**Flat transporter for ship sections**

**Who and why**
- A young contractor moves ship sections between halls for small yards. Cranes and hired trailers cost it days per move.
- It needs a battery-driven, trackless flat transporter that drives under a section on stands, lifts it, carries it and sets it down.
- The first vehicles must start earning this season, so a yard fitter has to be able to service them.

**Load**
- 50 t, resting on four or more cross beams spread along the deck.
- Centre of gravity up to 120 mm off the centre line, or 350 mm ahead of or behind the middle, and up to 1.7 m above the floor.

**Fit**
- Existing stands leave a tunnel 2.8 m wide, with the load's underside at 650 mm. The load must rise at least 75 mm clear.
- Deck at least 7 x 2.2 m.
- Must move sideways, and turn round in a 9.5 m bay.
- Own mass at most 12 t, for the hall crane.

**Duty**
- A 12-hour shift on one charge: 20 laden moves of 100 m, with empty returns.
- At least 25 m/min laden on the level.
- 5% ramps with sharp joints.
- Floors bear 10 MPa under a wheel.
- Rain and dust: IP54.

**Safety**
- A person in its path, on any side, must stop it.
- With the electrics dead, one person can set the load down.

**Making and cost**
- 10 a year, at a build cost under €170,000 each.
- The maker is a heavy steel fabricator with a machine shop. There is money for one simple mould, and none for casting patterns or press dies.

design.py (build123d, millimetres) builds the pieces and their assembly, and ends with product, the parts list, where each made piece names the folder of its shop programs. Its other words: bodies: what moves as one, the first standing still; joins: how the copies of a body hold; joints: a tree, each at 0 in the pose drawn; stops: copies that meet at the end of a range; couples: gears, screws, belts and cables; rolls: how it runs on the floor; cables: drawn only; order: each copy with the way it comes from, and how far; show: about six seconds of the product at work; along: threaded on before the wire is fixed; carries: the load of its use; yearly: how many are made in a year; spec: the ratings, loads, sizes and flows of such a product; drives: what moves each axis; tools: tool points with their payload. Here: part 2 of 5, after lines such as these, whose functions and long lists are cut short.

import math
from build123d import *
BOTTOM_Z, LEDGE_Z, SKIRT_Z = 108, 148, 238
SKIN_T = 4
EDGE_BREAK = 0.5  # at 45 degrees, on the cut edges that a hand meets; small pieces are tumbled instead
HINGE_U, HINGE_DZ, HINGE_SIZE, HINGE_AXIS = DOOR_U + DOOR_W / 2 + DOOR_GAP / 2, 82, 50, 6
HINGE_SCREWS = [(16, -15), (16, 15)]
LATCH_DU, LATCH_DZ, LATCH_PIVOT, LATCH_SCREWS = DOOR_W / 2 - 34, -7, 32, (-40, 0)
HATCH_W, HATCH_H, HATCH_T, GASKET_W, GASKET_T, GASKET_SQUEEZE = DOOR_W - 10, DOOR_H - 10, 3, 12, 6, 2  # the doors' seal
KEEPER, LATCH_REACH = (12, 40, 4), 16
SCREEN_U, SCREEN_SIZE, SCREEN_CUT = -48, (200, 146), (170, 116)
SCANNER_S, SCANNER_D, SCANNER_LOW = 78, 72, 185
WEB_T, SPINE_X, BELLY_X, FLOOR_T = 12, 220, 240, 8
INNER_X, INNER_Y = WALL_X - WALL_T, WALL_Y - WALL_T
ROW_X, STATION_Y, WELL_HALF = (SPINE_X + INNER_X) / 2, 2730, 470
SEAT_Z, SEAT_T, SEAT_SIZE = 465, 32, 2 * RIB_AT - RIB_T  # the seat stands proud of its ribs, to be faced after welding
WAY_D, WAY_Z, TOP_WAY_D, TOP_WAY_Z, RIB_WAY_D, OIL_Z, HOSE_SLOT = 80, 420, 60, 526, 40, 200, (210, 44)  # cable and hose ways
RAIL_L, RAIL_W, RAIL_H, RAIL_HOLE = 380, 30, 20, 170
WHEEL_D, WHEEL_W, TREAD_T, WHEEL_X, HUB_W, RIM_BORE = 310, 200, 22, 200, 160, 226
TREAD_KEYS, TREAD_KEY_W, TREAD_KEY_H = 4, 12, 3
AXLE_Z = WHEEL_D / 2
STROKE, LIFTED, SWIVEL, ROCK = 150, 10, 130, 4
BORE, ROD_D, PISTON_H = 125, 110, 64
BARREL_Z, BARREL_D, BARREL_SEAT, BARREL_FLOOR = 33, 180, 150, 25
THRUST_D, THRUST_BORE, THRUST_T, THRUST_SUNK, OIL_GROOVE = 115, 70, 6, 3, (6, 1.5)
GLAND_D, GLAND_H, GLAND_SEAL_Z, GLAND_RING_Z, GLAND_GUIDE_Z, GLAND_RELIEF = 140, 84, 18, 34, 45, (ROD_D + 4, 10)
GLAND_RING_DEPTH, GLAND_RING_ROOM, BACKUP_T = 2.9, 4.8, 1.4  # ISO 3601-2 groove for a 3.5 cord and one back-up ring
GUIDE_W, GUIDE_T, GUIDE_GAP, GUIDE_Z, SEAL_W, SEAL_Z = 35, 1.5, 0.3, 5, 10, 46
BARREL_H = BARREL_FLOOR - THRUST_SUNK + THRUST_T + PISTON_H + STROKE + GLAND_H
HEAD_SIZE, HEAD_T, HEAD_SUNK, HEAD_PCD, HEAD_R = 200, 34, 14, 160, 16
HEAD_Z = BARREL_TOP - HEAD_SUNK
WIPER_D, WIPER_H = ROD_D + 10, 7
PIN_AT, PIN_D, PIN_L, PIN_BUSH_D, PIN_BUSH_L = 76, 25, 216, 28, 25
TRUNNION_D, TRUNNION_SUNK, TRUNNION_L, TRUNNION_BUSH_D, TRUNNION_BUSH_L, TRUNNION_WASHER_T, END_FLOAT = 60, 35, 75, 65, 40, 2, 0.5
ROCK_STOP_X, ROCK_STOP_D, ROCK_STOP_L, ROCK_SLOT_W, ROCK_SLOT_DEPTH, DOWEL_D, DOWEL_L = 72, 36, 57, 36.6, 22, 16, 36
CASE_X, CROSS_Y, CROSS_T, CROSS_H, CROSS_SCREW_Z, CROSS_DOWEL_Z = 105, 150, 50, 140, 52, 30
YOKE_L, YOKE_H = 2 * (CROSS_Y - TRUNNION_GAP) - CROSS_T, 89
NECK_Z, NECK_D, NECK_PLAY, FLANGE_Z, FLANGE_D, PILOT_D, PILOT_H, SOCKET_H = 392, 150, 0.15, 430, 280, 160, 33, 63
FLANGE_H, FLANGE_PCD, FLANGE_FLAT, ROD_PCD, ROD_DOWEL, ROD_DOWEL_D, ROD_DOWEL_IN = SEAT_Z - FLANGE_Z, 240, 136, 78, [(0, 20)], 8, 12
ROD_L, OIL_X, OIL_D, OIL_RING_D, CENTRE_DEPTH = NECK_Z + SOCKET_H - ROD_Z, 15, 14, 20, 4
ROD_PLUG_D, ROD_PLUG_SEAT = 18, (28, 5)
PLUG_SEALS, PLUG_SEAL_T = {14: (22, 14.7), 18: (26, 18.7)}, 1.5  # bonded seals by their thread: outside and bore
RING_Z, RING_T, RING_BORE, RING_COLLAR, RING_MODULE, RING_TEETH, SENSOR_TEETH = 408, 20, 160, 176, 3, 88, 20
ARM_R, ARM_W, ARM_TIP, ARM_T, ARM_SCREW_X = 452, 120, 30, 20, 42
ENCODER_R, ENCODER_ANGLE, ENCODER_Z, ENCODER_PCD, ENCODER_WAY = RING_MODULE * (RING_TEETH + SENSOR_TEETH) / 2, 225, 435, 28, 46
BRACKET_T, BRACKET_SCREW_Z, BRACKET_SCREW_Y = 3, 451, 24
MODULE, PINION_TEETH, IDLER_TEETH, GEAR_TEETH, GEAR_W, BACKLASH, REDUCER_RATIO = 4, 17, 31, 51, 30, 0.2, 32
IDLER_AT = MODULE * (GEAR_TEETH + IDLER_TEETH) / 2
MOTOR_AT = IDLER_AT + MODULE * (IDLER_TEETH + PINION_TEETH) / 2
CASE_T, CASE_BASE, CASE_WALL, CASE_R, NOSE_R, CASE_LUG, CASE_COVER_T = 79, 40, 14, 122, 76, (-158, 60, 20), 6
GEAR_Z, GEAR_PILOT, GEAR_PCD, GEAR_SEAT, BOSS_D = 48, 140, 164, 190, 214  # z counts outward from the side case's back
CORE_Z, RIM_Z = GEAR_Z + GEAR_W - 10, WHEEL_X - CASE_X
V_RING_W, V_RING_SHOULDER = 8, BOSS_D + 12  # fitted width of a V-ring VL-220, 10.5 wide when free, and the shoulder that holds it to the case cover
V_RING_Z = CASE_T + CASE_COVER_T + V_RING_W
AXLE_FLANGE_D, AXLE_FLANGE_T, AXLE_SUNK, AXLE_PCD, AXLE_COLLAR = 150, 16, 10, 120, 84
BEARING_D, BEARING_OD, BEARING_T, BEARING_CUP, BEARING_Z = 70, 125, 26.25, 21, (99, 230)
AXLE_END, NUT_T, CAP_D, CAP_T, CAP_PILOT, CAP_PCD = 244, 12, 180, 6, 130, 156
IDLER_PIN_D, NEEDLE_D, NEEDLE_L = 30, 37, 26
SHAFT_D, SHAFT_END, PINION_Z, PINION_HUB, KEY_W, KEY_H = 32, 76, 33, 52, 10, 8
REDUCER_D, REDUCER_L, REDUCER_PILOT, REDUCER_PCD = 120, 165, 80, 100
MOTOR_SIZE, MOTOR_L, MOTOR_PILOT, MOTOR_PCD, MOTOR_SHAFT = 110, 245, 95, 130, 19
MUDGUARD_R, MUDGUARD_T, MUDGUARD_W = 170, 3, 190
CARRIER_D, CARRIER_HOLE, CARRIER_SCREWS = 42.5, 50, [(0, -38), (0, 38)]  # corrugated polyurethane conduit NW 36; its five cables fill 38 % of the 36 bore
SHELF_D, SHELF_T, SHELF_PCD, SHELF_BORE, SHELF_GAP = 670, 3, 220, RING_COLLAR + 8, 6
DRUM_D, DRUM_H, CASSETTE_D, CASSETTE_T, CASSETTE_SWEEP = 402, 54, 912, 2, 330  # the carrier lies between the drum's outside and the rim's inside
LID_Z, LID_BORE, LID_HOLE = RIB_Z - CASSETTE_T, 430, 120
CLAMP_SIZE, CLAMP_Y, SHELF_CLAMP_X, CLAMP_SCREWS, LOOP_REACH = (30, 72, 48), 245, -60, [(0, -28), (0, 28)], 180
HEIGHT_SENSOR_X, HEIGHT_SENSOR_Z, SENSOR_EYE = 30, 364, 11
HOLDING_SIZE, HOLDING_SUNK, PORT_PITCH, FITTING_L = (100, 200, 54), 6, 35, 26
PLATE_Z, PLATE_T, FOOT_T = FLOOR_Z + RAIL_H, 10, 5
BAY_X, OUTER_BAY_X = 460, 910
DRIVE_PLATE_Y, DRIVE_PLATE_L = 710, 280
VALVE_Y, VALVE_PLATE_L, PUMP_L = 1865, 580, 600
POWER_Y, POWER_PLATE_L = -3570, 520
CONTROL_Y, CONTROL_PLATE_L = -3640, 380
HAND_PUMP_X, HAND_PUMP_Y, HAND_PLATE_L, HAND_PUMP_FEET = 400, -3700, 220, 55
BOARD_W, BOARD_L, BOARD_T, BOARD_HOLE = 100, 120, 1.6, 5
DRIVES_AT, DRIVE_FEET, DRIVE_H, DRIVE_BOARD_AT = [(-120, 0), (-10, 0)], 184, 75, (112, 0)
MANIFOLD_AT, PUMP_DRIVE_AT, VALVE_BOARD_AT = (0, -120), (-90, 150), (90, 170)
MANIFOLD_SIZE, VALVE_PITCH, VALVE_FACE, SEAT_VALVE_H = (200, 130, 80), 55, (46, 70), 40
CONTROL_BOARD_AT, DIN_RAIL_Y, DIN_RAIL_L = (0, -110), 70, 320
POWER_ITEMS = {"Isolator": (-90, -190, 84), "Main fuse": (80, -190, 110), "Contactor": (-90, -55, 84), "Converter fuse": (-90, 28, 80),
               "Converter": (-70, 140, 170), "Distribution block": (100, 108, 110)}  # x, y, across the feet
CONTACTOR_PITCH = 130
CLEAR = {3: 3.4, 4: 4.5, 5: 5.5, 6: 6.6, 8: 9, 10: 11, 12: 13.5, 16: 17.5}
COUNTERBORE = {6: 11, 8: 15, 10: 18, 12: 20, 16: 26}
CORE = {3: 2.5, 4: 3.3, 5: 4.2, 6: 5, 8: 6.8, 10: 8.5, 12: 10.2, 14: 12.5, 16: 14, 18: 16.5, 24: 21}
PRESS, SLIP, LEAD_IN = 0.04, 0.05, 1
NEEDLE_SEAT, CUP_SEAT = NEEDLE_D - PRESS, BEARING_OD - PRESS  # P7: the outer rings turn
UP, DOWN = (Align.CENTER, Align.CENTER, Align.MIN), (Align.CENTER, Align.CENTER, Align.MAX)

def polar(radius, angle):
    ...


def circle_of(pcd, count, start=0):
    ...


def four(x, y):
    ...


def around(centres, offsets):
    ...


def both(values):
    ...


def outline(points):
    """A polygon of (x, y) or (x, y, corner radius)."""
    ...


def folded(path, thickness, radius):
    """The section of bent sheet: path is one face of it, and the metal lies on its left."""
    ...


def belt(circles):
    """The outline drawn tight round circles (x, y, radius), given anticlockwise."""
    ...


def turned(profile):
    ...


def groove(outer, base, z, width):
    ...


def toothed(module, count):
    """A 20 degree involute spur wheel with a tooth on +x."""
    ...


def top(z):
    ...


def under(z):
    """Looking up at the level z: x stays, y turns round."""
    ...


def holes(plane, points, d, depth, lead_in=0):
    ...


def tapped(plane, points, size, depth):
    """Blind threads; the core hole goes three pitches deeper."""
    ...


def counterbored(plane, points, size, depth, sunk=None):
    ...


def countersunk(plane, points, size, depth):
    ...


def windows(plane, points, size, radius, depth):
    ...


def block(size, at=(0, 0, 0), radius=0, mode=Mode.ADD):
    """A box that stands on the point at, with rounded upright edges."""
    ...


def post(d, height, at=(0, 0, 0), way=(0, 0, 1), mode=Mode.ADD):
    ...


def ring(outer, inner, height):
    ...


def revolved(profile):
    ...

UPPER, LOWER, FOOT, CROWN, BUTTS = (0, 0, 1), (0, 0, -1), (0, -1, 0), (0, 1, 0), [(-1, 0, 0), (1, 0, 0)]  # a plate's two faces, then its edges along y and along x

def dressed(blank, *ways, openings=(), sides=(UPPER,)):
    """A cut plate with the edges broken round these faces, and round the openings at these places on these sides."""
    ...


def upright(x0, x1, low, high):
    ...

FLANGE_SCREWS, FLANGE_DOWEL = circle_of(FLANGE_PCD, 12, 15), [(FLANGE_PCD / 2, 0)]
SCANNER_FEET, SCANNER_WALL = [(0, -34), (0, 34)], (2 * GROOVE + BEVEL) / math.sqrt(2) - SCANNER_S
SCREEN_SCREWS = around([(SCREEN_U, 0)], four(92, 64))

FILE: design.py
def make_stop_contacts():
    with BuildPart() as contacts:
        block((29.5, 29.5, 6), (0, 0, -19), 2)
        block((20, 38, 28), (0, 0, -47))
    return contacts.part


def make_screen():
    with BuildPart() as screen:
        block((*SCREEN_SIZE, 7), radius=4)
        block((SCREEN_CUT[0] - 2, SCREEN_CUT[1] - 2, 32), (0, 0, -32), 3)
        block((154, 88, 2), (0, 0, 5), mode=Mode.SUBTRACT)
        holes(under(0), around([(-SCREEN_U, 0)], SCREEN_SCREWS), 4, 6)
    return screen.part


def make_screen_glass():
    with BuildPart() as glass:
        block((154, 88, 1.5), (0, 0, 5))
    return glass.part


def hinge_leaf(knuckles, pin):
    """The pin lies along y, over the origin; the leaf reaches to +x."""
    half = HINGE_SIZE / 2
    with BuildPart() as leaf:
        block((half - HINGE_AXIS - 0.2, HINGE_SIZE, HINGE_AXIS), ((half + HINGE_AXIS + 0.2) / 2, 0, 0), 2)
        for y, length in knuckles:
            post(2 * HINGE_AXIS - 0.4, length, (0, y, HINGE_AXIS), (0, 1, 0))
            block((8, length, HINGE_AXIS - 0.5), (5, y + length / 2, 0.5))
        post(5 if pin else 5.1, HINGE_SIZE, (0, -half, HINGE_AXIS), (0, 1, 0), Mode.ADD if pin else Mode.SUBTRACT)
        countersunk(top(HINGE_AXIS), HINGE_SCREWS, 4, HINGE_AXIS)
    return leaf.part


def make_hinge_frame_leaf():
    return hinge_leaf([(-25, 14), (11, 14)], True)


def make_hinge_door_leaf():
    return hinge_leaf([(-10.9, 21.8)], False)


def make_latch():
    with BuildPart() as latch:
        block((28, 108, 7), radius=12)
        post(18.6, LATCH_REACH - 0.2, (0, LATCH_PIVOT, 0), (0, 0, -1))
        holes(top(7), [(0, LATCH_PIVOT)], 10.1, 7 + LATCH_REACH)
        holes(under(0), [(0, -z) for z in LATCH_SCREWS], 4, 6)
    return latch.part


def make_latch_handle():
    """The lever and its spindle turn about the origin."""
    with BuildPart() as handle:
        block((18, 90, 4), (0, -32, 7.1), 8)
        post(10, LATCH_REACH + 7.2, (0, 0, -LATCH_REACH - 0.1))
    return handle.part


def make_latch_cam():
    """Its tongue is bent down on both sides, to ride onto the keeper and draw the door into its gasket."""
    face, drop = -LATCH_REACH - 0.1, GASKET_SQUEEZE + 1
    ridge = [(-9, face - drop), (-2, face), (2, face), (9, face - drop)]
    with BuildPart() as cam:
        block((20, 18, 3), (0, 0, face - 3), 4)
        extrude(Plane.YZ.offset(8) * outline(ridge + [(y, z - 3) for y, z in ridge[::-1]]), 16)
    return cam.part


def make_scanner():
    """The origin is on its bracket; the optics hang below."""
    with BuildPart() as scanner:
        post(80, 62)
        block((62, 80, 62), (31, 0, 0))
        revolve(turned([(0, 0), (SCANNER_D, 0), (SCANNER_D, -14), (SCANNER_D - 6, SCANNER_LOW - SKIRT_Z - SKIN_T, 3), (0, SCANNER_LOW - SKIRT_Z - SKIN_T)]), Axis.Z)
        holes(under(0), around([(52, 0)], SCANNER_FEET), 5, 10)
    return scanner.part


# ---- Lift cylinder, which is also the kingpin
# With the load chart's 123 kN on it, one wheel over a hole tilts it with 37 kN m. Its two guide strips then bear 47 and 54 MPa at carrying height, where they stand
# 179 apart, and 81 and 92 MPa at full stroke, 104 apart; the rod bears 280 MPa.
GLAND_Z, SHOULDER = BARREL_H - GLAND_H, AXLE_Z + YOKE_H / 2 - BARREL_Z
BARREL = [(0, 0), (BARREL_SEAT - 0.08, 0, 3), (BARREL_SEAT - 0.08, SHOULDER), (BARREL_D - 0.08, SHOULDER, 0.5), (BARREL_D - 0.08, BARREL_H, LEAD_IN), (GLAND_D + 2, BARREL_H), (GLAND_D, BARREL_H - 3),
          (GLAND_D, GLAND_Z), (BORE + 3, GLAND_Z), (BORE, GLAND_Z - 5), (BORE, BARREL_FLOOR), (THRUST_D, BARREL_FLOOR, 0.5), (THRUST_D, BARREL_FLOOR - THRUST_SUNK), (0, BARREL_FLOOR - THRUST_SUNK)]
HEAD_SCREWS = circle_of(HEAD_PCD, 8, 22.5)


def make_barrel():
    with BuildPart() as barrel:
        revolve(turned(BARREL), Axis.Z)
        tapped(top(BARREL_H), HEAD_SCREWS, 10, 24)
    return barrel.part


THRUST_WASHER = [(THRUST_BORE, 0, 0.5), (THRUST_D + 2 * PRESS, 0, 0.8), (THRUST_D + 2 * PRESS, THRUST_T, 0.5), (THRUST_BORE, THRUST_T, 0.5)]


def make_thrust_washer():
    """The grooves let oil under the whole piston while it sits on the washer."""
    width, depth = OIL_GROOVE
    with BuildPart() as washer:
        revolve(turned(THRUST_WASHER), Axis.Z)
        for size in ((BORE, width), (width, BORE)):
            windows(top(THRUST_T), [(0, 0)], size, 0, depth)
    return washer.part


PISTON_D = BORE - 2 * GUIDE_GAP
PISTON_GUIDE, PISTON_SEAL = (BORE - 2 * GUIDE_T, GUIDE_Z, GUIDE_W), (BORE - 15, SEAL_Z, SEAL_W)  # grooves: diameter, place, width
ROD = [(0, 0), (PISTON_D, 0, LEAD_IN), *groove(PISTON_D, *PISTON_GUIDE), *groove(PISTON_D, *PISTON_SEAL),
       (PISTON_D, PISTON_H, 0.5), (ROD_D - SLIP, PISTON_H), (ROD_D - SLIP, ROD_L - 5), (ROD_D - 4, ROD_L), (0, ROD_L)]
ROD_SCREWS, OIL_HOLES = circle_of(ROD_PCD, 8, 22.5), [(-OIL_X, 0), (OIL_X, 0)]
RETURN_PORT = Plane((ROD_D / 2, 0, PISTON_H + 5), (0, 1, 0), (1, 0, 0))


def make_piston_rod():
    """One passage opens under the piston and lifts; the other is plugged there and opens above it. The dowel lets the flange on one way only."""
    with BuildPart() as rod:
        revolve(turned(ROD), Axis.Z)
        holes(top(ROD_L), OIL_HOLES, OIL_D, ROD_L)
        holes(top(ROD_L), OIL_HOLES, OIL_RING_D, 1.5)
        tapped(top(ROD_L), ROD_SCREWS, 16, 28)
        holes(top(ROD_L), ROD_DOWEL, ROD_DOWEL_D, ROD_DOWEL_IN, 0.5)
        with Locations((0, 0, ROD_L)):
            Cone(0, CENTRE_DEPTH * math.tan(math.radians(30)), CENTRE_DEPTH, align=DOWN, mode=Mode.SUBTRACT)  # the lathe's centre
        tapped(under(0), OIL_HOLES[1:], ROD_PLUG_D, 18)
        holes(under(0), OIL_HOLES[1:], *ROD_PLUG_SEAT)
        holes(RETURN_PORT, [(0, 0)], 6, ROD_D / 2 - OIL_X)
    return rod.part


GLAND_BORE = ROD_D + 2 * GUIDE_GAP
GLAND_RING, GLAND_SEAL, GLAND_GUIDE = (GLAND_D - 2 * GLAND_RING_DEPTH, GLAND_RING_Z, GLAND_RING_ROOM + BACKUP_T), (ROD_D + 15, GLAND_SEAL_Z, SEAL_W + 1), (ROD_D + 2 * GUIDE_T, GLAND_GUIDE_Z, GUIDE_W)
GLAND = [(GLAND_BORE, GLAND_RELIEF[1] + 3), GLAND_RELIEF, (GLAND_RELIEF[0], 0, 0.5), (GLAND_D - SLIP, 0, LEAD_IN), *groove(GLAND_D - SLIP, *GLAND_RING), (GLAND_D - SLIP, GLAND_H, 0.5), (GLAND_BORE, GLAND_H, 0.5),
         *groove(GLAND_BORE, *GLAND_GUIDE)[::-1], *groove(GLAND_BORE, *GLAND_SEAL)[::-1]]


def make_gland():
    """Its relief keeps the rod's return port open at full stroke. The oil stands under the O-ring, so the back-up ring lies over it."""
    return revolved(GLAND)


PINS, TIES = [(PIN_AT, PIN_AT), (-PIN_AT, -PIN_AT)], [(78, -66), (-78, 66)]
HEAD_FRONT = Plane((0, HEAD_SIZE / 2, HEIGHT_SENSOR_Z - HEAD_Z), (-1, 0, 0), (0, 1, 0))
SENSOR_FEET = [(-HEIGHT_SENSOR_X - 14, 0), (-HEIGHT_SENSOR_X + 14, 0)]


def make_head_plate():
    with BuildPart() as plate:
        block((HEAD_SIZE, HEAD_SIZE, HEAD_T), radius=HEAD_R)
        holes(top(HEAD_T), [(0, 0)], ROD_D + 2, HEAD_T)
        holes(top(HEAD_T), [(0, 0)], WIPER_D, WIPER_H, 0.5)
        holes(under(0), [(0, 0)], BARREL_D, HEAD_SUNK, 0.5)
        holes(top(HEAD_T), PINS, PIN_BUSH_D, HEAD_T, 0.5)
        counterbored(top(HEAD_T), HEAD_SCREWS, 10, HEAD_T)
        counterbored(top(HEAD_T), TIES, 12, HEAD_T)
        tapped(HEAD_FRONT, SENSOR_FEET, 4, 8)
    return plate.part


ROCK_STOPS = [(x, 0) for x in both([ROCK_STOP_X])]
YOKE_ENDS = [Plane((0, way * YOKE_L / 2, 0), (-way, 0, 0), (0, way, 0)) for way in (1, -1)]


def make_yoke():
    with BuildPart() as yoke:
        block((HEAD_SIZE, YOKE_L, YOKE_H), (0, 0, -YOKE_H / 2))
        holes(top(YOKE_H / 2), [(0, 0)], BARREL_SEAT, YOKE_H, LEAD_IN)
        tapped(top(YOKE_H / 2), TIES, 12, 38)
        holes(top(YOKE_H / 2), TIES, CORE[12], YOKE_H)
        for end in YOKE_ENDS:
            holes(end, [(0, 0)], TRUNNION_D, TRUNNION_SUNK, LEAD_IN)
            holes(end, ROCK_STOPS, ROCK_STOP_D, TRUNNION_SUNK, 0.5)
    return yoke.part


TRUNNION = [(0, 0), (TRUNNION_D + 0.06, 0, 1.5), (TRUNNION_D + 0.06, TRUNNION_SUNK - 1), (TRUNNION_D - 2 * SLIP, TRUNNION_SUNK), (TRUNNION_D - 2 * SLIP, TRUNNION_L, 1.5), (0, TRUNNION_L)]


def make_trunnion():
    return revolved(TRUNNION)


ROCK_STOP = [(0, 0), (ROCK_STOP_D + SLIP, 0, LEAD_IN), (ROCK_STOP_D + SLIP, ROCK_STOP_L, LEAD_IN), (0, ROCK_STOP_L)]


def make_rock_stop():
    """Four of these bear the unit's whole load when one wheel hangs over a hole; each then beds in the round end of its slot, and is bent with 340 MPa."""
    return revolved(ROCK_STOP)


# ---- Top flange and angle ring
DISC_Z, DISC_TOP = FLANGE_Z - NECK_Z, SEAT_Z - NECK_Z
FLANGE_TOP, CLIP_Z, CLIP_T, CLIP_BASE = DISC_TOP + PILOT_H, 9, 4, 145  # DIN 471 150 x 4
NECK = NECK_D - NECK_PLAY  # the ring's bush closes by 0.06 as it is pressed in, and still has 0.11 of play
TOP_FLANGE = [(0, SOCKET_H), (ROD_D, SOCKET_H), (ROD_D, 0, LEAD_IN), (NECK, 0, LEAD_IN), *groove(NECK, CLIP_BASE, CLIP_Z, CLIP_T + 0.15), (NECK, DISC_Z),
              (FLANGE_D, DISC_Z, LEAD_IN), (FLANGE_D, DISC_TOP, LEAD_IN), (PILOT_D - 0.25, DISC_TOP), (PILOT_D - 0.25, FLANGE_TOP, 2), (0, FLANGE_TOP)]
FLANGE_SIDE = Plane((*polar(FLANGE_FLAT, ENCODER_ANGLE), BRACKET_SCREW_Z - NECK_Z), polar(1, ENCODER_ANGLE + 90), polar(1, ENCODER_ANGLE))
BRACKET_SCREWS, HOLDING_SCREWS = [(y, 0) for y in both([BRACKET_SCREW_Y])], four(26, 56)


def make_top_flange():
    with BuildPart() as flange:
        revolve(turned(TOP_FLANGE), Axis.Z)
        counterbored(top(FLANGE_TOP), ROD_SCREWS, 16, FLANGE_TOP - SOCKET_H)
        holes(top(FLANGE_TOP), ROD_DOWEL, ROD_DOWEL_D + 0.2, FLANGE_TOP - SOCKET_H)
        holes(top(FLANGE_TOP), OIL_HOLES, 8, FLANGE_TOP - SOCKET_H)
        tapped(top(FLANGE_TOP), HOLDING_SCREWS, 6, 14)
        holes(top(DISC_TOP), FLANGE_SCREWS, 16, FLANGE_H)
        holes(top(DISC_TOP), FLANGE_DOWEL, 12, 15, 0.5)
        windows(FLANGE_SIDE.offset(10), [(0, 0)], (100, 2 * FLANGE_H), 0, 10)
        tapped(FLANGE_SIDE, BRACKET_SCREWS, 6, 11)
    return flange.part


RING_BLANK = [(RING_BORE, 0, 0.5), (RING_MODULE * (RING_TEETH + 2), 0), (RING_MODULE * (RING_TEETH + 2), RING_T), (RING_BORE, RING_T, 0.5)]
SHELF_SCREWS = circle_of(SHELF_PCD, 4)


def make_angle_ring():
    with BuildPart() as wheel:
        extrude(toothed(RING_MODULE, RING_TEETH), RING_T)
        holes(top(RING_T), [(0, 0)], RING_BORE, RING_T, 0.5)
        holes(under(0), [(0, 0)], RING_BORE, RING_T, 0.5)
        holes(top(RING_T), PINS, PIN_D, RING_T, 0.5)
        tapped(under(0), SHELF_SCREWS, 6, 11)
    return wheel.part


BUSH_LOW, BUSH_HIGH = NECK_Z + CLIP_Z + CLIP_T - RING_Z + 0.05, FLANGE_Z - RING_Z - 0.15
RING_BUSH = [(NECK_D + 0.02, BUSH_LOW, 0.5), (RING_COLLAR, BUSH_LOW, 0.5), (RING_COLLAR, 0), (RING_BORE + 0.06, 0), (RING_BORE + 0.06, BUSH_HIGH, LEAD_IN), (NECK_D + 0.02, BUSH_HIGH, 0.5)]


def make_ring_bush():
    return revolved(RING_BUSH)


PIN_STEP, PIN_SHANK = PIN_L - RING_T - 4, PIN_D - 0.25  # the play keeps side loads off the pins, which only turn the ring
GUIDE_PIN = [(0, 0), (PIN_SHANK, 0, 2), (PIN_SHANK, PIN_STEP), (PIN_D + PRESS, PIN_STEP + 1), (PIN_D + PRESS, PIN_L, 0.8), (0, PIN_L)]


def make_guide_pin():
    return revolved(GUIDE_PIN)


ENCODER_SCREWS = circle_of(ENCODER_PCD, 3)


def make_encoder_bracket():
    """The origin is under the encoder, with x away from the flange."""
    back = FLANGE_FLAT - ENCODER_R
    with BuildPart() as bracket:
        extrude(Plane.XZ * folded([(back, SEAT_Z - 3 - ENCODER_Z), (back, -BRACKET_T), (24, -BRACKET_T)], BRACKET_T, BRACKET_T), BRACKET_SCREW_Y + 9, both=True)
        holes(top(0), [(0, 0)], 16.2, BRACKET_T)
        holes(top(0), ENCODER_SCREWS, CLEAR[3], BRACKET_T)
        holes(Plane.YZ.offset(back + BRACKET_T), around([(0, BRACKET_SCREW_Z - ENCODER_Z)], BRACKET_SCREWS), CLEAR[6], BRACKET_T)
    return bracket.part


SENSOR_W, SENSOR_HUB, SENSOR_H, ENCODER_SHAFT = 10, 20, 19, 8
SENSOR_BLANK = [(ENCODER_SHAFT + 0.02, 0, 0.3), (RING_MODULE * (SENSOR_TEETH + 2), 0), (RING_MODULE * (SENSOR_TEETH + 2), SENSOR_W), (SENSOR_HUB, SENSOR_W), (SENSOR_HUB, SENSOR_H, 0.5), (ENCODER_SHAFT + 0.02, SENSOR_H, 0.3)]
SENSOR_SIDE = Plane((SENSOR_HUB / 2, 0, SENSOR_W + 4.5), (0, 1, 0), (1, 0, 0))


def make_encoder_pinion():
    with BuildPart() as pinion:
        extrude(toothed(RING_MODULE, SENSOR_TEETH), SENSOR_W)
        post(SENSOR_HUB, SENSOR_H)
        revolve(turned([(SENSOR_HUB - 1, SENSOR_H), (SENSOR_HUB, SENSOR_H), (SENSOR_HUB, SENSOR_H - 0.5)]), Axis.Z, mode=Mode.SUBTRACT)
        holes(top(SENSOR_H), [(0, 0)], ENCODER_SHAFT + 0.02, SENSOR_H, 0.3)
        holes(under(0), [(0, 0)], ENCODER_SHAFT + 0.02, SENSOR_H, 0.3)
        holes(SENSOR_SIDE, [(0, 0)], 4, SENSOR_HUB / 2)
    return pinion.part


# ---- Cassette of the cable carrier
# Floor, rim and lid are part of the frame. Shelf and drum hang on the angle ring, so they turn with the unit but don't drop with it.
SHELF_CLAMP_SCREWS = around([(SHELF_CLAMP_X, CLAMP_Y)], CLAMP_SCREWS)


def make_carrier_shelf():
    """Beyond its clamp the carrier dives through the notch, down to the wheel frame."""
    face, notch = top(SHELF_T), (SHELF_CLAMP_X + CLAMP_SIZE[0] / 2 + 5, CLAMP_Y - CLAMP_SIZE[1] / 2)
    with BuildPart() as shelf:
        add(ring(SHELF_D, SHELF_BORE, SHELF_T))
        with BuildSketch():
            SlotCenterToCenter(math.dist(*PINS), PIN_D + 5, rotation=45)
        extrude(amount=SHELF_T, mode=Mode.SUBTRACT)
        windows(face, around([notch], [(SHELF_D / 2, SHELF_D / 2)]), (SHELF_D, SHELF_D), 10, SHELF_T)
        holes(face, SHELF_SCREWS + SHELF_CLAMP_SCREWS, CLEAR[6], SHELF_T)
    return shelf.part


def make_carrier_drum():
    return ring(DRUM_D, DRUM_D - 2 * CASSETTE_T, DRUM_H)


def make_carrier_floor():
    """It spans the well, level with the shelf, which comes up through it."""
    with BuildPart() as floor:
        block((INNER_X - SPINE_X, 2 * WELL_HALF - WEB_T, CASSETTE_T), radius=20)
        holes(top(CASSETTE_T), [(0, 0)], SHELF_D + 2 * SHELF_GAP, CASSETTE_T)
    return floor.part


CASSETTE_H = LID_Z - RING_Z  # too low for the carrier to climb over itself


def make_carrier_rim():
    """It starts on -y; the carrier comes in through its gap, along the tangent there."""
    with BuildPart() as rim:
        revolve(Plane.YZ * upright(-CASSETTE_D / 2 - CASSETTE_T, -CASSETTE_D / 2, 0, CASSETTE_H), Axis.Z, CASSETTE_SWEEP)
    return rim.part


def make_carrier_lid():
    with BuildPart() as lid:
        add(ring(CASSETTE_D + 4 * CASSETTE_T, LID_BORE, CASSETTE_T))
        holes(top(CASSETTE_T), circle_of((CASSETTE_D + LID_BORE) / 2, 4, 45), LID_HOLE, CASSETTE_T)
    return lid.part


# ---- Rocking wheel frame
CROSS_EDGES = [Plane((way * CASE_X, 0, -CROSS_T / 2), (0, 1, 0), (way, 0, 0)) for way in (1, -1)]
CROSS_TOP = Plane((0, CROSS_H / 2, -CROSS_T / 2), (1, 0, 0), (0, 1, 0))

CROSS_TAPS, ARM_SCREWS = [(z, 0) for z in both([CROSS_SCREW_Z])], [(x, 0) for x in both([ARM_SCREW_X])]


def rock_slot(x):
    with BuildSketch() as slot:
        with Locations((x, 0)):
            SlotCenterToCenter(round(2 * ROCK_STOP_X * math.sin(math.radians(ROCK)) - 0.4, 1), ROCK_SLOT_W, rotation=90)
    return slot.sketch


def make_cross_plate():
    """y is up, and z points to the cylinder."""
    with BuildPart() as plate:
        block((2 * CASE_X, CROSS_H, CROSS_T), (0, 0, -CROSS_T))
        holes(top(0), [(0, 0)], TRUNNION_BUSH_D, TRUNNION_BUSH_L + 1, LEAD_IN)
        holes(top(0), [(0, 0)], 6, CROSS_T)
        for x, _ in ROCK_STOPS:
            extrude(rock_slot(x), -ROCK_SLOT_DEPTH, mode=Mode.SUBTRACT)
        tapped(CROSS_TOP, ARM_SCREWS, 16, 28)
        for edge in CROSS_EDGES:
            tapped(edge, CROSS_TAPS, 16, 34)
            holes(edge, [(CROSS_DOWEL_Z, 0)], DOWEL_D + 0.02, DOWEL_L / 2 + 2, 0.5)
    return plate.part


ARM_CLAMP_SCREWS = around([(0, CLAMP_Y - CROSS_Y)], CLAMP_SCREWS)


def make_stop_arm():
    """It lies on the front cross plate and points the way the unit rolls, so the wheels' steering torque reaches the stops directly."""
    side = [(ARM_W / 2, -CROSS_T / 2, 8), (ARM_W / 2, CROSS_T / 2), (ARM_TIP / 2, ARM_R - CROSS_Y - 32), (ARM_TIP / 2, ARM_R - CROSS_Y, 3)]
    with BuildPart() as arm:
        extrude(outline(side + [(-x, *rest) for x, *rest in side[::-1]]), ARM_T)
        holes(top(ARM_T), ARM_SCREWS, CLEAR[16], ARM_T)
        holes(top(ARM_T), ARM_CLAMP_SCREWS, CLEAR[6], ARM_T)
    return arm.part


# Pieces of one side have z outward along the axle, x toward the motor and y up.
CASE_OUTLINE = [(MOTOR_AT, 0, NOSE_R), (0, 0, CASE_R), CASE_LUG, (CASE_LUG[0], -CASE_LUG[1], CASE_LUG[2]), (0, 0, CASE_R)]
CASE_ROOM = [(MOTOR_AT, 0, NOSE_R - CASE_WALL), (0, 0, CASE_R - CASE_WALL)]
WALL_ANGLE = math.degrees(math.acos((CASE_R - NOSE_R) / MOTOR_AT))
COVER_SCREWS = [(MOTOR_AT + NOSE_R - CASE_WALL / 2, 0), (CASE_LUG[0] + 5, 0)] + [
    (x + along * math.sin(math.radians(WALL_ANGLE)), way * (y - along * math.cos(math.radians(WALL_ANGLE))))
    for x, y in [polar(CASE_R - CASE_WALL / 2, WALL_ANGLE)] for along in (80, 220) for way in (-1, 1)]
CASE_SCREWS, CASE_DOWELS = four(CROSS_Y, CROSS_SCREW_Z), [(x, CROSS_DOWEL_Z) for x in both([CROSS_Y])]
AXLE_SCREWS, REDUCER_SCREWS = circle_of(AXLE_PCD, 6), circle_of(REDUCER_PCD, 4, 45)
CASE_SCREW_Z = CASE_BASE - 17


def make_side_case():
    with BuildPart() as case:
        extrude(belt(CASE_OUTLINE), CASE_T)
        chamfer(case.edges().group_by(Axis.Z)[0], EDGE_BREAK)
        extrude(top(CASE_BASE) * belt(CASE_ROOM), CASE_T, mode=Mode.SUBTRACT)
        floor = top(CASE_BASE)
        holes(floor, [(0, 0)], AXLE_FLANGE_D, AXLE_SUNK, 0.5)
        holes(floor, [(IDLER_AT, 0)], IDLER_PIN_D, CASE_BASE, 0.5)
        holes(under(0), [(MOTOR_AT, 0)], REDUCER_PILOT, CASE_BASE, 0.5)
        counterbored(floor, around([(MOTOR_AT, 0)], REDUCER_SCREWS), 10, CASE_BASE)
        counterbored(top(CASE_T), CASE_SCREWS, 16, CASE_T, CASE_T - CASE_SCREW_Z)
        counterbored(under(0), AXLE_SCREWS, 12, CASE_BASE)
        holes(under(0), [(x, -y) for x, y in CASE_DOWELS], DOWEL_D, DOWEL_L / 2, 0.5)
        tapped(top(CASE_T), COVER_SCREWS, 6, 13)
        holes(top(CASE_T), COVER_SCREWS, CORE[6], CASE_T)
    return case.part


COVER_EAR = (52, MUDGUARD_R - 21, 10)
MUDGUARD_SCREWS, CASE_NIPPLE = [(x, MUDGUARD_R - 24) for x in both([40])], [(MOTOR_AT - 40, 44)]


def case_cover():
    ears = [COVER_EAR, (-COVER_EAR[0], *COVER_EAR[1:])]
    with BuildPart() as cover:
        extrude(belt([(x, y, r + 3) for x, y, r in (CASE_OUTLINE[0], *ears, *CASE_OUTLINE[2:])]), CASE_COVER_T)
        holes(top(CASE_COVER_T), [(0, 0)], BOSS_D + 2, CASE_COVER_T)
        holes(top(CASE_COVER_T), COVER_SCREWS, CLEAR[6], CASE_COVER_T)
        holes(top(CASE_COVER_T), MUDGUARD_SCREWS + CASE_NIPPLE, 6, CASE_COVER_T)
    return cover.part


def make_case_cover():
    return dressed(case_cover(), UPPER, LOWER)


def wheel_guard():
    facet, bend = MUDGUARD_R * math.tan(math.pi / 8), 2 * MUDGUARD_T
    side = [(MUDGUARD_R, 0), (MUDGUARD_R, facet), (facet, MUDGUARD_R)]
    with BuildPart() as guard:
        extrude(top(bend) * folded(side + [(-x, y) for x, y in side[::-1]], MUDGUARD_T, MUDGUARD_T), MUDGUARD_W)
        extrude(Plane.YZ * folded([(MUDGUARD_R - 35, 0), (MUDGUARD_R, 0), (MUDGUARD_R, 2 * bend)], MUDGUARD_T, MUDGUARD_T), facet - 10, both=True)
        holes(top(MUDGUARD_T), MUDGUARD_SCREWS, CLEAR[6], MUDGUARD_T)
    return guard.part


def make_wheel_guard():
    return dressed(wheel_guard(), UPPER, FOOT)


AXLE_BACK, THREAD_Z = CASE_BASE - AXLE_SUNK, BEARING_Z[1] + 1
AXLE = [(0, AXLE_BACK), (AXLE_FLANGE_D - 0.08, AXLE_BACK, LEAD_IN), (AXLE_FLANGE_D - 0.08, AXLE_BACK + AXLE_FLANGE_T, 0.5), (AXLE_COLLAR + 8, AXLE_BACK + AXLE_FLANGE_T), (AXLE_COLLAR, AXLE_BACK + AXLE_FLANGE_T + 8),
        (AXLE_COLLAR, BEARING_Z[0], 0.5), (BEARING_D - 0.02, BEARING_Z[0]), *groove(BEARING_D - 0.02, BEARING_D - 3.2, THREAD_Z - 5, 5)[:3], (BEARING_D, THREAD_Z), (BEARING_D, AXLE_END, 1.6), (0, AXLE_END)]  # M70 x 2


def make_stub_axle():
    with BuildPart() as axle:
        revolve(turned(AXLE), Axis.Z)
        holes(top(AXLE_BACK + AXLE_FLANGE_T), AXLE_SCREWS, 12, AXLE_FLANGE_T)
    return axle.part


IDLER_PIN = [(0, 4), (IDLER_PIN_D + PRESS, 4, LEAD_IN), (IDLER_PIN_D + PRESS, CASE_BASE), (46, CASE_BASE, 0.5), (46, GEAR_Z - 0.7, 0.5), (IDLER_PIN_D - 0.02, GEAR_Z - 0.7), (IDLER_PIN_D - 0.02, CASE_T - 0.5, LEAD_IN), (0, CASE_T - 0.5)]


def make_idler_pin():
    return revolved(IDLER_PIN)


def spur_gear(count, width, bore):
    with BuildPart() as gear:
        extrude(toothed(MODULE, count), width)
        holes(top(width), [(0, 0)], bore, width, 0.5)
        holes(under(0), [(0, 0)], bore, width, 0.5)
    return gear.part


IDLER_W = CASE_T - GEAR_Z


def make_idler_gear():
    return spur_gear(IDLER_TEETH, IDLER_W, NEEDLE_SEAT)


GEAR_SCREWS, GEAR_DOWEL = circle_of(GEAR_PCD, 6, 30), [(GEAR_PCD / 2, 0)]


def make_wheel_gear():
    with BuildPart() as gear:
        add(spur_gear(GEAR_TEETH, GEAR_W, GEAR_PILOT))
        countersunk(under(0), GEAR_SCREWS, 8, GEAR_W)
        holes(under(0), GEAR_DOWEL, 10.2, GEAR_W)
    return gear.part


PINION_H, PINION_HUB_H, KEYWAY_TO = CASE_T - 1 - PINION_Z, GEAR_Z - 1 - PINION_Z, SHAFT_D / 2 + 3.3  # DIN 6885 10 x 8
PINION_SIDE = Plane((PINION_HUB / 2, 0, PINION_HUB_H / 2), (0, 1, 0), (1, 0, 0))


def make_pinion():
    with BuildPart() as pinion:
        extrude(top(PINION_HUB_H) * toothed(MODULE, PINION_TEETH), PINION_H - PINION_HUB_H)
        post(PINION_HUB, PINION_HUB_H)
        holes(top(PINION_H), [(0, 0)], SHAFT_D + 0.02, PINION_H, 0.5)
        holes(under(0), [(0, 0)], SHAFT_D + 0.02, PINION_H, 0.5)
        block((KEYWAY_TO, KEY_W, PINION_H), (KEYWAY_TO / 2, 0, 0), mode=Mode.SUBTRACT)
        holes(PINION_SIDE, [(0, 0)], 6, PINION_HUB / 2)
    return pinion.part


RIM_D, WHEEL_END, HUB_END, GEAR_FACE = WHEEL_D - 2 * TREAD_T, RIM_Z + WHEEL_W, RIM_Z + HUB_W, GEAR_Z + GEAR_W
CUP_Z = (BEARING_Z[0] + BEARING_T, BEARING_Z[1] - BEARING_T)
RIM_GROOVES = [(RIM_D - 2 * TREAD_KEY_H, RIM_Z + WHEEL_W * (k + 0.5) / TREAD_KEYS - TREAD_KEY_W / 2, TREAD_KEY_W) for k in range(TREAD_KEYS)]  # they key the tread
RIM = [corner for key in RIM_GROOVES for corner in groove(RIM_D, *key)]
RIM_MOUTH = (RIM_BORE + 10, WHEEL_END, 1.5)  # the rim reaches out over the hub cap
WHEEL_CORE = [(CAP_PILOT - 2, CORE_Z, 0.5), (GEAR_PILOT - SLIP, CORE_Z, LEAD_IN), (GEAR_PILOT - SLIP, GEAR_FACE), (GEAR_SEAT, GEAR_FACE, 0.5), (GEAR_SEAT, GEAR_FACE + 3), (BOSS_D, GEAR_FACE + 3, 1.5),
              (BOSS_D, V_RING_Z), (V_RING_SHOULDER, V_RING_Z, 0.5), (V_RING_SHOULDER, RIM_Z), (RIM_D, RIM_Z, LEAD_IN), *RIM, (RIM_D, WHEEL_END, LEAD_IN), RIM_MOUTH, (RIM_BORE, HUB_END, 5), (CAP_PILOT, HUB_END, 1.5),
              (CAP_PILOT, CUP_Z[1] + BEARING_CUP + 3), (CUP_SEAT, CUP_Z[1] + BEARING_CUP), (CUP_SEAT, CUP_Z[1]),
              (BEARING_OD - 13, CUP_Z[1]), (BEARING_OD - 13, CUP_Z[0]), (CUP_SEAT, CUP_Z[0]), (CUP_SEAT, CUP_Z[0] - BEARING_CUP), (CAP_PILOT - 2, CUP_Z[0] - BEARING_CUP - 3)]
CAP_SCREWS = circle_of(CAP_PCD, 6, 30)


def make_wheel_core():
    """It is changed in the vehicle, on stands: with the lift fully out, the unit swivelled 45 degrees and its rocker tipped, it slides off into a corner of the well."""
    with BuildPart() as core:
        revolve(turned(WHEEL_CORE), Axis.Z)
        tapped(under(GEAR_FACE), GEAR_SCREWS, 8, 18)
        holes(under(GEAR_FACE), GEAR_DOWEL, 10, 15, 0.5)
        tapped(top(HUB_END), CAP_SCREWS, 6, 13)
    return core.part


TREAD = [(RIM_D, RIM_Z + LEAD_IN), (WHEEL_D, RIM_Z + 3, 4), (WHEEL_D, WHEEL_END - 3, 4), (RIM_D, WHEEL_END - LEAD_IN), *RIM[::-1]]


def make_tread():  # polyurethane rubber of 95 Shore A, press-moulded onto the blasted and primed core and not cast
    return revolved(TREAD)


CAP_RING = (CAP_PILOT - 5, -6, 4)
HUB_CAP = [(0, -9), (CAP_PILOT - 0.1, -9, LEAD_IN), *groove(CAP_PILOT - 0.1, *CAP_RING), (CAP_PILOT - 0.1, 0), (CAP_D, 0), (CAP_D, CAP_T, 1.5), (0, CAP_T)]


def make_hub_cap():
    with BuildPart() as cap:
        revolve(turned(HUB_CAP), Axis.Z)
        holes(top(CAP_T), CAP_SCREWS, CLEAR[6], CAP_T)
    return cap.part


# ---- Bought parts of the wheel unit
def make_bearing_cup():
    return revolved([(103.3, 0), (BEARING_OD, 0, 1.5), (BEARING_OD, BEARING_CUP), (115.3, BEARING_CUP)])


def make_bearing_cone():
    """The inner ring with its rollers as one band."""
    return revolved([(BEARING_D, 2.25), (82, 2.25), (82, 4), (105.5, 4), (115.2, BEARING_CUP), (94, 23.5), (94, BEARING_T), (BEARING_D, BEARING_T, 2)])


def make_lock_nut():
    with BuildPart() as nut:
        revolve(turned([(BEARING_D, 0), (85, 0), (92, 3), (92, NUT_T), (BEARING_D, NUT_T)]), Axis.Z)
        with PolarLocations(46, 4):
            Box(7, 8, NUT_T, align=UP, mode=Mode.SUBTRACT)
    return nut.part


def make_v_ring():
    """Drawn as it sits, stretched on from a free bore of 198, with its lip bent back by the case cover."""
    low = V_RING_Z - V_RING_W
    return revolved([(BOSS_D, low + 2), (BOSS_D + 10, low), (BOSS_D + 13, low), (BOSS_D + 4, low + 3.5), (BOSS_D + 10, low + 3.5), (BOSS_D + 10, V_RING_Z), (BOSS_D, V_RING_Z)])


def make_rod_seal():
    """A U-cup, with its lips as they stand free."""
    outer, middle = GLAND_SEAL[0], (GLAND_SEAL[0] + ROD_D) / 2
    return revolved([(ROD_D + 0.4, 0, 0.3), (outer - 0.4, 0, 0.3), (outer - 0.4, 4), (outer + 1.6, 8), (outer - 2, 10), (middle + 3, 10), (middle, 5.5),
                     (middle - 3, 10), (ROD_D + 2, 10), (ROD_D - 1.6, 8), (ROD_D + 0.4, 4)])


def make_wiper():
    lip = ROD_D - 1.4
    return revolved([(ROD_D + 1, 0), (WIPER_D, 0), (WIPER_D, WIPER_H), (WIPER_D - 2, WIPER_H), (WIPER_D - 4, 3), (lip + 1, WIPER_H), (lip, WIPER_H - 1)])


def make_piston_seal():
    base = PISTON_SEAL[0]
    return revolved([(base, 0.1), (BORE - 1, 0.1), (BORE + 2.2, 3.5), (BORE + 2.2, SEAL_W - 3.5), (BORE - 1, SEAL_W - 0.1), (base, SEAL_W - 0.1)])


def make_circlip():
    with BuildPart() as clip:
        add(ring(CLIP_BASE + 26, CLIP_BASE, CLIP_T))
        block((30, 14, CLIP_T), (CLIP_BASE / 2, 0, 0), mode=Mode.SUBTRACT)
        holes(top(CLIP_T), [polar(CLIP_BASE / 2 + 6.5, a) for a in both([9])], 4, CLIP_T)
    return clip.part


def make_key():
    with BuildPart() as key:
        with BuildSketch(Plane.YZ.offset(SHAFT_D / 2 - 5)):
            SlotOverall(40, KEY_W, rotation=90)
        extrude(amount=KEY_H)
    return key.part


KEY_Z, MOTOR_SCREWS = PINION_Z + 21, circle_of(MOTOR_PCD, 4, 45)
COLLAR_D, COLLAR_Z, COLLAR_L = 52, 8 - REDUCER_L, 20
COLLAR_SEAT = Plane((7, -15, COLLAR_Z + 8), (0, 1, 0), (1, 0, 0))


def make_reducer():
    """Its face is on z = 0 and its body lies below."""
    with BuildPart() as case:
        revolve(turned([(0, -60), (40.1, -60), (40.1, 5), (REDUCER_PILOT - 0.02, 5, 0.5), (REDUCER_PILOT - 0.02, 0), (REDUCER_D, 0, 1), (REDUCER_D, -55), (REDUCER_D - 5, -58), (REDUCER_D - 5, -122),
                        (REDUCER_D - 12, -125), (REDUCER_D - 12, -140), (0, -140)]), Axis.Z)
        block((MOTOR_SIZE + 4, MOTOR_SIZE + 4, 25), (0, 0, -REDUCER_L), 8)
        holes(under(-REDUCER_L), [(0, 0)], MOTOR_PILOT, 6)
        holes(under(-REDUCER_L), [(0, 0)], 40.1, REDUCER_L)
        holes(under(-REDUCER_L), [(0, 0)], COLLAR_D + 2, 30)
        holes(COLLAR_SEAT.offset(MOTOR_SIZE), [(0, 0)], 12, MOTOR_SIZE)
        holes(top(0), REDUCER_SCREWS, 10, 20)
        holes(under(-REDUCER_L), MOTOR_SCREWS, 8, 20)
    return case.part


def make_reducer_output():
    with BuildPart() as shaft:
        revolve(turned([(0, -50), (20.1, -50), (20.1, -60), (40, -60), (40, PINION_Z), (SHAFT_D, PINION_Z), (SHAFT_D, SHAFT_END, LEAD_IN), (0, SHAFT_END)]), Axis.Z)
        add(Pos(0, 0, KEY_Z) * make_key(), mode=Mode.SUBTRACT)
    return shaft.part


def make_reducer_input():
    """The sun's shaft, with the slit collar that grips the motor's."""
    with BuildPart() as shaft:
        revolve(turned([(0, -50.05), (20, -50.05), (20, -60.05), (40, -60.05), (40, COLLAR_Z + COLLAR_L), (COLLAR_D, COLLAR_Z + COLLAR_L), (COLLAR_D, COLLAR_Z), (MOTOR_SHAFT, COLLAR_Z, 0.5),
                        (MOTOR_SHAFT, 45 - REDUCER_L), (0, 45 - REDUCER_L)]), Axis.Z)
        block((2, COLLAR_D / 2, COLLAR_L + 10), (0, -COLLAR_D / 4, COLLAR_Z), mode=Mode.SUBTRACT)
        holes(COLLAR_SEAT.offset(COLLAR_D), [(0, 0)], COUNTERBORE[6], COLLAR_D)
        holes(COLLAR_SEAT, [(0, 0)], CLEAR[6], 7)
        holes(COLLAR_SEAT, [(0, 0)], 6, COLLAR_D)
    return shaft.part


MOTOR_PLUGS = ((-16, -125), (16, -125))  # x and z of the power plug's and the encoder plug's mouth
PLUG_Y = MOTOR_SIZE / 2 + 20


def make_motor():
    with BuildPart() as motor:
        block((MOTOR_SIZE, MOTOR_SIZE, 12), (0, 0, -12), 8)
        half, relief = MOTOR_SIZE / 2 - 1, 27
        extrude(top(-12) * outline([p for x, y in four(1, 1) for p in [(x * half, y * relief), (x * relief, y * half)][::x * y]]), 50 - MOTOR_L)
        revolve(turned([(0, 38 - MOTOR_L), (100, 38 - MOTOR_L), (96, -MOTOR_L, 10), (0, -MOTOR_L)]), Axis.Z)
        post(MOTOR_PILOT - 0.02, 5)
        for x, z in MOTOR_PLUGS:
            block((26, 38, 26), (x, MOTOR_SIZE / 2 + 14, z - 60))
            post(24, 34, (x, PLUG_Y, z), (0, 0, -1))
        holes(top(0), MOTOR_SCREWS, CLEAR[8], 12)
        holes(top(5), [(0, 0)], 25.1, 195)
        holes(top(-30), [(0, 0)], 57, 130)
    return motor.part


def make_motor_rotor():
    return revolved([(0, -189.9), (25, -189.9), (25, -159.9), (56, -159.9), (56, -30.1), (25, -30.1), (25, 5), (MOTOR_SHAFT, 5), (MOTOR_SHAFT, 42, LEAD_IN), (0, 42)])


def make_encoder():
    with BuildPart() as encoder:
        revolve(turned([(0, 20), (ENCODER_SHAFT + 0.1, 20), (ENCODER_SHAFT + 0.1, -2), (16, -2), (16, 0), (36, 0), (36, 46, 2), (14, 46), (14, 58), (0, 58)]), Axis.Z)
        holes(under(0), [(x, -y) for x, y in ENCODER_SCREWS], 3, 7)
    return encoder.part


def make_encoder_shaft():
    with BuildPart() as shaft:
        post(ENCODER_SHAFT, 44.9, (0, 0, -25))
        block((2, ENCODER_SHAFT, 18), (ENCODER_SHAFT / 2 + 0.5, 0, -25), mode=Mode.SUBTRACT)
    return shaft.part


def make_height_sensor():
    with BuildPart() as sensor:
        block((42, 28, 20), radius=2)
        post(12, 1, (0, 14, SENSOR_EYE), (0, 1, 0))
        holes(top(20), around([(HEIGHT_SENSOR_X, 0)], SENSOR_FEET), CLEAR[4], 20)
    return sensor.part


HOLDING_H = HOLDING_SIZE[2]
HOLDING_SIDE = Plane((HOLDING_SIZE[0] / 2, 0, TOP_WAY_Z - NECK_Z - FLANGE_TOP), (0, 1, 0), (1, 0, 0))
HOLDING_PORTS = [(PORT_PITCH * (k - 2.5), 0) for k in range(6)]  # X, B, A, A, B, X: the row reads the same on a unit that is turned round; A lifts, B returns and X is the hand pump's pilot line


def make_holding_valve():
    """Between A and the cylinder lie a hose-burst valve and a poppet that shuts without current. From the cylinder to B lead a relief valve,
    and a lowering valve with a flow regulator, which pressure on X opens."""
    with BuildPart() as valve:
        block(HOLDING_SIZE, radius=3)
        post(38, 32, (-14, 0, HOLDING_H))  # coil
        post(22, 30, (22, 14, HOLDING_H))  # transducer
        post(24, 24, (22, -22, HOLDING_H))  # relief valve
        for x in both([18]):
            post(24, 16, (x, -82, HOLDING_H))  # lowering valve and flow regulator
        holes(HOLDING_SIDE, HOLDING_PORTS, 14, 15)
        counterbored(top(HOLDING_H), HOLDING_SCREWS, 6, HOLDING_H, HOLDING_SUNK)
        holes(under(0), OIL_HOLES, 8, 30)
    return valve.part


CARRIER_END_L = 30


def make_carrier_end():
    with BuildPart() as fitting:
        block((58, 92, 4), radius=6)
        post(CARRIER_D + 11, CARRIER_END_L)
        post(CARRIER_HOLE - 0.6, WEB_T, way=(0, 0, -1))  # lines the hole in the steel
        holes(top(CARRIER_END_L), [(0, 0)], CARRIER_D + 1, CARRIER_END_L + WEB_T)
        holes(top(4), CARRIER_SCREWS, CLEAR[6], 4)
    return fitting.part


def make_carrier_clamp():
    """Its lid snaps shut over the carrier, which runs along x, and a rib holds it by a corrugation."""
    length, _, height = CLAMP_SIZE
    with BuildPart() as clamp:
        block(CLAMP_SIZE, radius=3)
        post(CARRIER_D + 0.5, length, (-length / 2, 0, height / 2), (1, 0, 0), Mode.SUBTRACT)
        holes(under(0), CLAMP_SCREWS, 6, 14)
    return clamp.part


NIPPLE_D, NIPPLE_DEEP, NIPPLE_BEAD = 6, 5.5, 6.5  # DIN 71412


def nipple(across, body, angle, neck_z, foot):
    """The head leaves the thread's axis at neck_z and leans toward +x; its foot lies so far along it."""
    way = (math.sin(math.radians(angle)), 0, math.cos(math.radians(angle)))
    neck = Plane((0, 0, neck_z), (way[2], 0, -way[0]), way)
    head = [(0, 0), (NIPPLE_D, 0), *[(NIPPLE_D, foot)] * (foot > 0), (4.9, foot + 1.4), (4.9, foot + 2.8), (NIPPLE_BEAD, foot + 3.8), (NIPPLE_BEAD, foot + 4.9), (3.2, foot + 7.5), (0, foot + 7.5)]
    with BuildPart() as part:
        revolve(turned([(0, -NIPPLE_DEEP), (NIPPLE_D, -NIPPLE_DEEP, 0.6), (NIPPLE_D, 0), (0, 0)]), Axis.Z)
        extrude(outline(circle_of(across / math.cos(math.pi / 6), 6, 30)), body)
        revolve(neck * turned(head), Axis(neck.origin, way))
        holes(neck.offset(foot + 7.5), [(0, 0)], 2, 0.5)
        with Locations(neck.offset(foot + 6.6).location):
            Sphere(0.9)  # the ball that closes it
        holes(under(-NIPPLE_DEEP), [(0, 0)], 2.5, NIPPLE_DEEP + neck_z)
    return part.part


def make_grease_nipple():
    """Its head points down, clear of the reducer."""
    return nipple(9, 12.5, 90, 8, 4.5)


def make_case_nipple():
    return nipple(7, 3, 0, 3, 0)


def screw_plug(d, collar, socket):  # DIN 908
    return screw(d, 12, [(d, 0), (d + 5, 0), (d + 5, collar), (0, collar)], socket, -4)


def make_screw_plug():
    return screw_plug(14, 3, 6)


def make_rod_plug():
    return screw_plug(ROD_PLUG_D, 4, 8)


def plug_seal(thread):
    return ring(*PLUG_SEALS[thread], PLUG_SEAL_T)


# ---- Equipment plates and the manifold
BOARD_HOLES = four(BOARD_W / 2 - BOARD_HOLE, BOARD_L / 2 - BOARD_HOLE)
DRIVE_HOLES, MANIFOLD_SCREWS = [(0, y) for y in both([DRIVE_FEET / 2])], four(90, 18)
DIN_RAIL_SCREWS = [(x, 0) for x in both([DIN_RAIL_L / 2 - 12])]


def power_places(name):
    x, y, _ = POWER_ITEMS[name]
    return [(x, y), (x + CONTACTOR_PITCH, y)] if name == "Contactor" else [(x, y)]


def feet(name):
    return [(x, 0) for x in both([POWER_ITEMS[name][2] / 2])]


def rail_screws(length):
    return four(RAIL_HOLE, length / 2 - 25)


DRIVE_PLATE_TAPS = {6: around(DRIVES_AT, DRIVE_HOLES), 3: around([DRIVE_BOARD_AT], BOARD_HOLES)}
VALVE_PLATE_TAPS = {8: around([MANIFOLD_AT], MANIFOLD_SCREWS), 6: around([PUMP_DRIVE_AT], DRIVE_HOLES), 3: around([VALVE_BOARD_AT], BOARD_HOLES)}
POWER_PLATE_TAPS = {6: [p for name in POWER_ITEMS for p in around(power_places(name), feet(name))]}
CONTROL_PLATE_TAPS = {5: around([(0, DIN_RAIL_Y)], DIN_RAIL_SCREWS), 3: around([CONTROL_BOARD_AT], BOARD_HOLES)}
HAND_PUMP_AT, HAND_PUMP_SCREWS = (HAND_PUMP_X - BAY_X, 0), four(HAND_PUMP_FEET, HAND_PUMP_FEET)
HAND_PLATE_TAPS = {6: around([HAND_PUMP_AT], HAND_PUMP_SCREWS)}


def equipment_plate(length, taps):
    with BuildPart() as plate:
        block((RAIL_L, length, PLATE_T), radius=8)
        holes(top(PLATE_T), rail_screws(length), CLEAR[8], PLATE_T)
        for size, points in taps.items():
            holes(top(PLATE_T), points, size, PLATE_T)
    return plate.part


def make_drive_plate():
    return equipment_plate(DRIVE_PLATE_L, DRIVE_PLATE_TAPS)


def make_valve_plate():
    return equipment_plate(VALVE_PLATE_L, VALVE_PLATE_TAPS)


def make_power_plate():
    return equipment_plate(POWER_PLATE_L, POWER_PLATE_TAPS)


def make_control_plate():
    return equipment_plate(CONTROL_PLATE_L, CONTROL_PLATE_TAPS)


def make_hand_pump_plate():
    return equipment_plate(HAND_PLATE_L, HAND_PLATE_TAPS)


def make_io_board():
    with BuildPart() as board:
        block((BOARD_W, BOARD_L, BOARD_T))
        holes(top(BOARD_T), BOARD_HOLES, 3.2, BOARD_T)
    return board.part


# ISO 4401-03 valve faces: each port's place and the depth at which it is met from the side
VALVES_AT = [(k * VALVE_PITCH, 0) for k in (-1, 0, 1)]
VALVE_SCREWS = [(-15.5, -20.25), (-16.25, 20.25), (16.25, 20.25), (15.5, -20.25)]
PORTS, PORT_D = {"P": (10.4, 1.25, 64), "T": (-10.4, 1.25, 22), "A": (0, -7.55, 43), "B": (0, 9.95, 43)}, 6
GALLERY_D, GALLERY_L, TANK_GALLERY_Y = 12.5, 170, 36
MANIFOLD_END = Plane((-MANIFOLD_SIZE[0] / 2, 0, MANIFOLD_SIZE[2]), (0, -1, 0), (-1, 0, 0))
GALLERIES = [(-PORTS["P"][1], -PORTS["P"][2]), (-TANK_GALLERY_Y, -PORTS["T"][2])]


def manifold_side(port):
    """The face from which a port is drilled, the holes on it, and how deep they go."""
    x, y, depth = PORTS[port]
    way = math.copysign(1, y)
    face = Plane((0, way * MANIFOLD_SIZE[1] / 2, MANIFOLD_SIZE[2]), (-way, 0, 0), (0, way, 0))
    return face, [(-way * (at + x), -depth) for at, _ in VALVES_AT], MANIFOLD_SIZE[1] / 2 - abs(y) + PORT_D / 2


def make_manifold():
    face = top(MANIFOLD_SIZE[2])
    with BuildPart() as manifold:
        block(MANIFOLD_SIZE)
        for x, y, depth in PORTS.values():
            holes(face, around(VALVES_AT, [(x, y)]), PORT_D, depth + PORT_D / 2)
        tapped(face, around(VALVES_AT, VALVE_SCREWS), 5, 11)
        holes(face, MANIFOLD_SCREWS, CLEAR[8], MANIFOLD_SIZE[2])
        holes(MANIFOLD_END, GALLERIES, GALLERY_D, GALLERY_L)
        holes(MANIFOLD_END, GALLERIES, 14, 16)
        for port in "ABT":
            side, points, depth = manifold_side(port)
            holes(side, points, PORT_D, depth)
            tapped(side, points, 14, 15)
    return manifold.part


# ---- Bought equipment
def make_lift_valve():
    with BuildPart() as valve:
        block((*VALVE_FACE, 44), radius=2)
        for way in (-1, 1):
            post(42, 62, (0, way * 35, 22.5), (0, way, 0))
            block((28, 28, 30), (0, way * 66, 40), 3)
        counterbored_at = top(44)
        holes(counterbored_at, VALVE_SCREWS, CLEAR[5], 44)
        holes(counterbored_at, VALVE_SCREWS, 9, 22)
        holes(under(0), [(x, -y) for x, y, _ in PORTS.values()], PORT_D, 12)
    return valve.part


SEAT_VALVE_PLUG = (0, 111, 34)


def make_seat_valve():
    """It lies under a lift valve and shuts port A without current, so that no load stands on the spool."""
    face = top(SEAT_VALVE_H)
    with BuildPart() as valve:
        block((*VALVE_FACE, SEAT_VALVE_H), radius=2)
        post(36, 65, (0, VALVE_FACE[1] / 2, SEAT_VALVE_H / 2), (0, 1, 0))  # coil
        block((28, 28, 28), (*SEAT_VALVE_PLUG[:2], SEAT_VALVE_PLUG[2] - 28), 3)
        holes(face, VALVE_SCREWS, CLEAR[5], SEAT_VALVE_H)
        holes(face, [(x, y) for x, y, _ in PORTS.values()], PORT_D, SEAT_VALVE_H)
    return valve.part


HAND_TANK, LEVER_PIVOT, LEVER_SECTION, LEVER_L, LEVER_SWING, LEVER_PIN = (90, 140, 130), (0, 50, 165), (16, 20), 200, 40, 10
HAND_OUTLET = Plane((-HAND_TANK[0] / 2, 0, 100), (0, -1, 0), (-1, 0, 0))
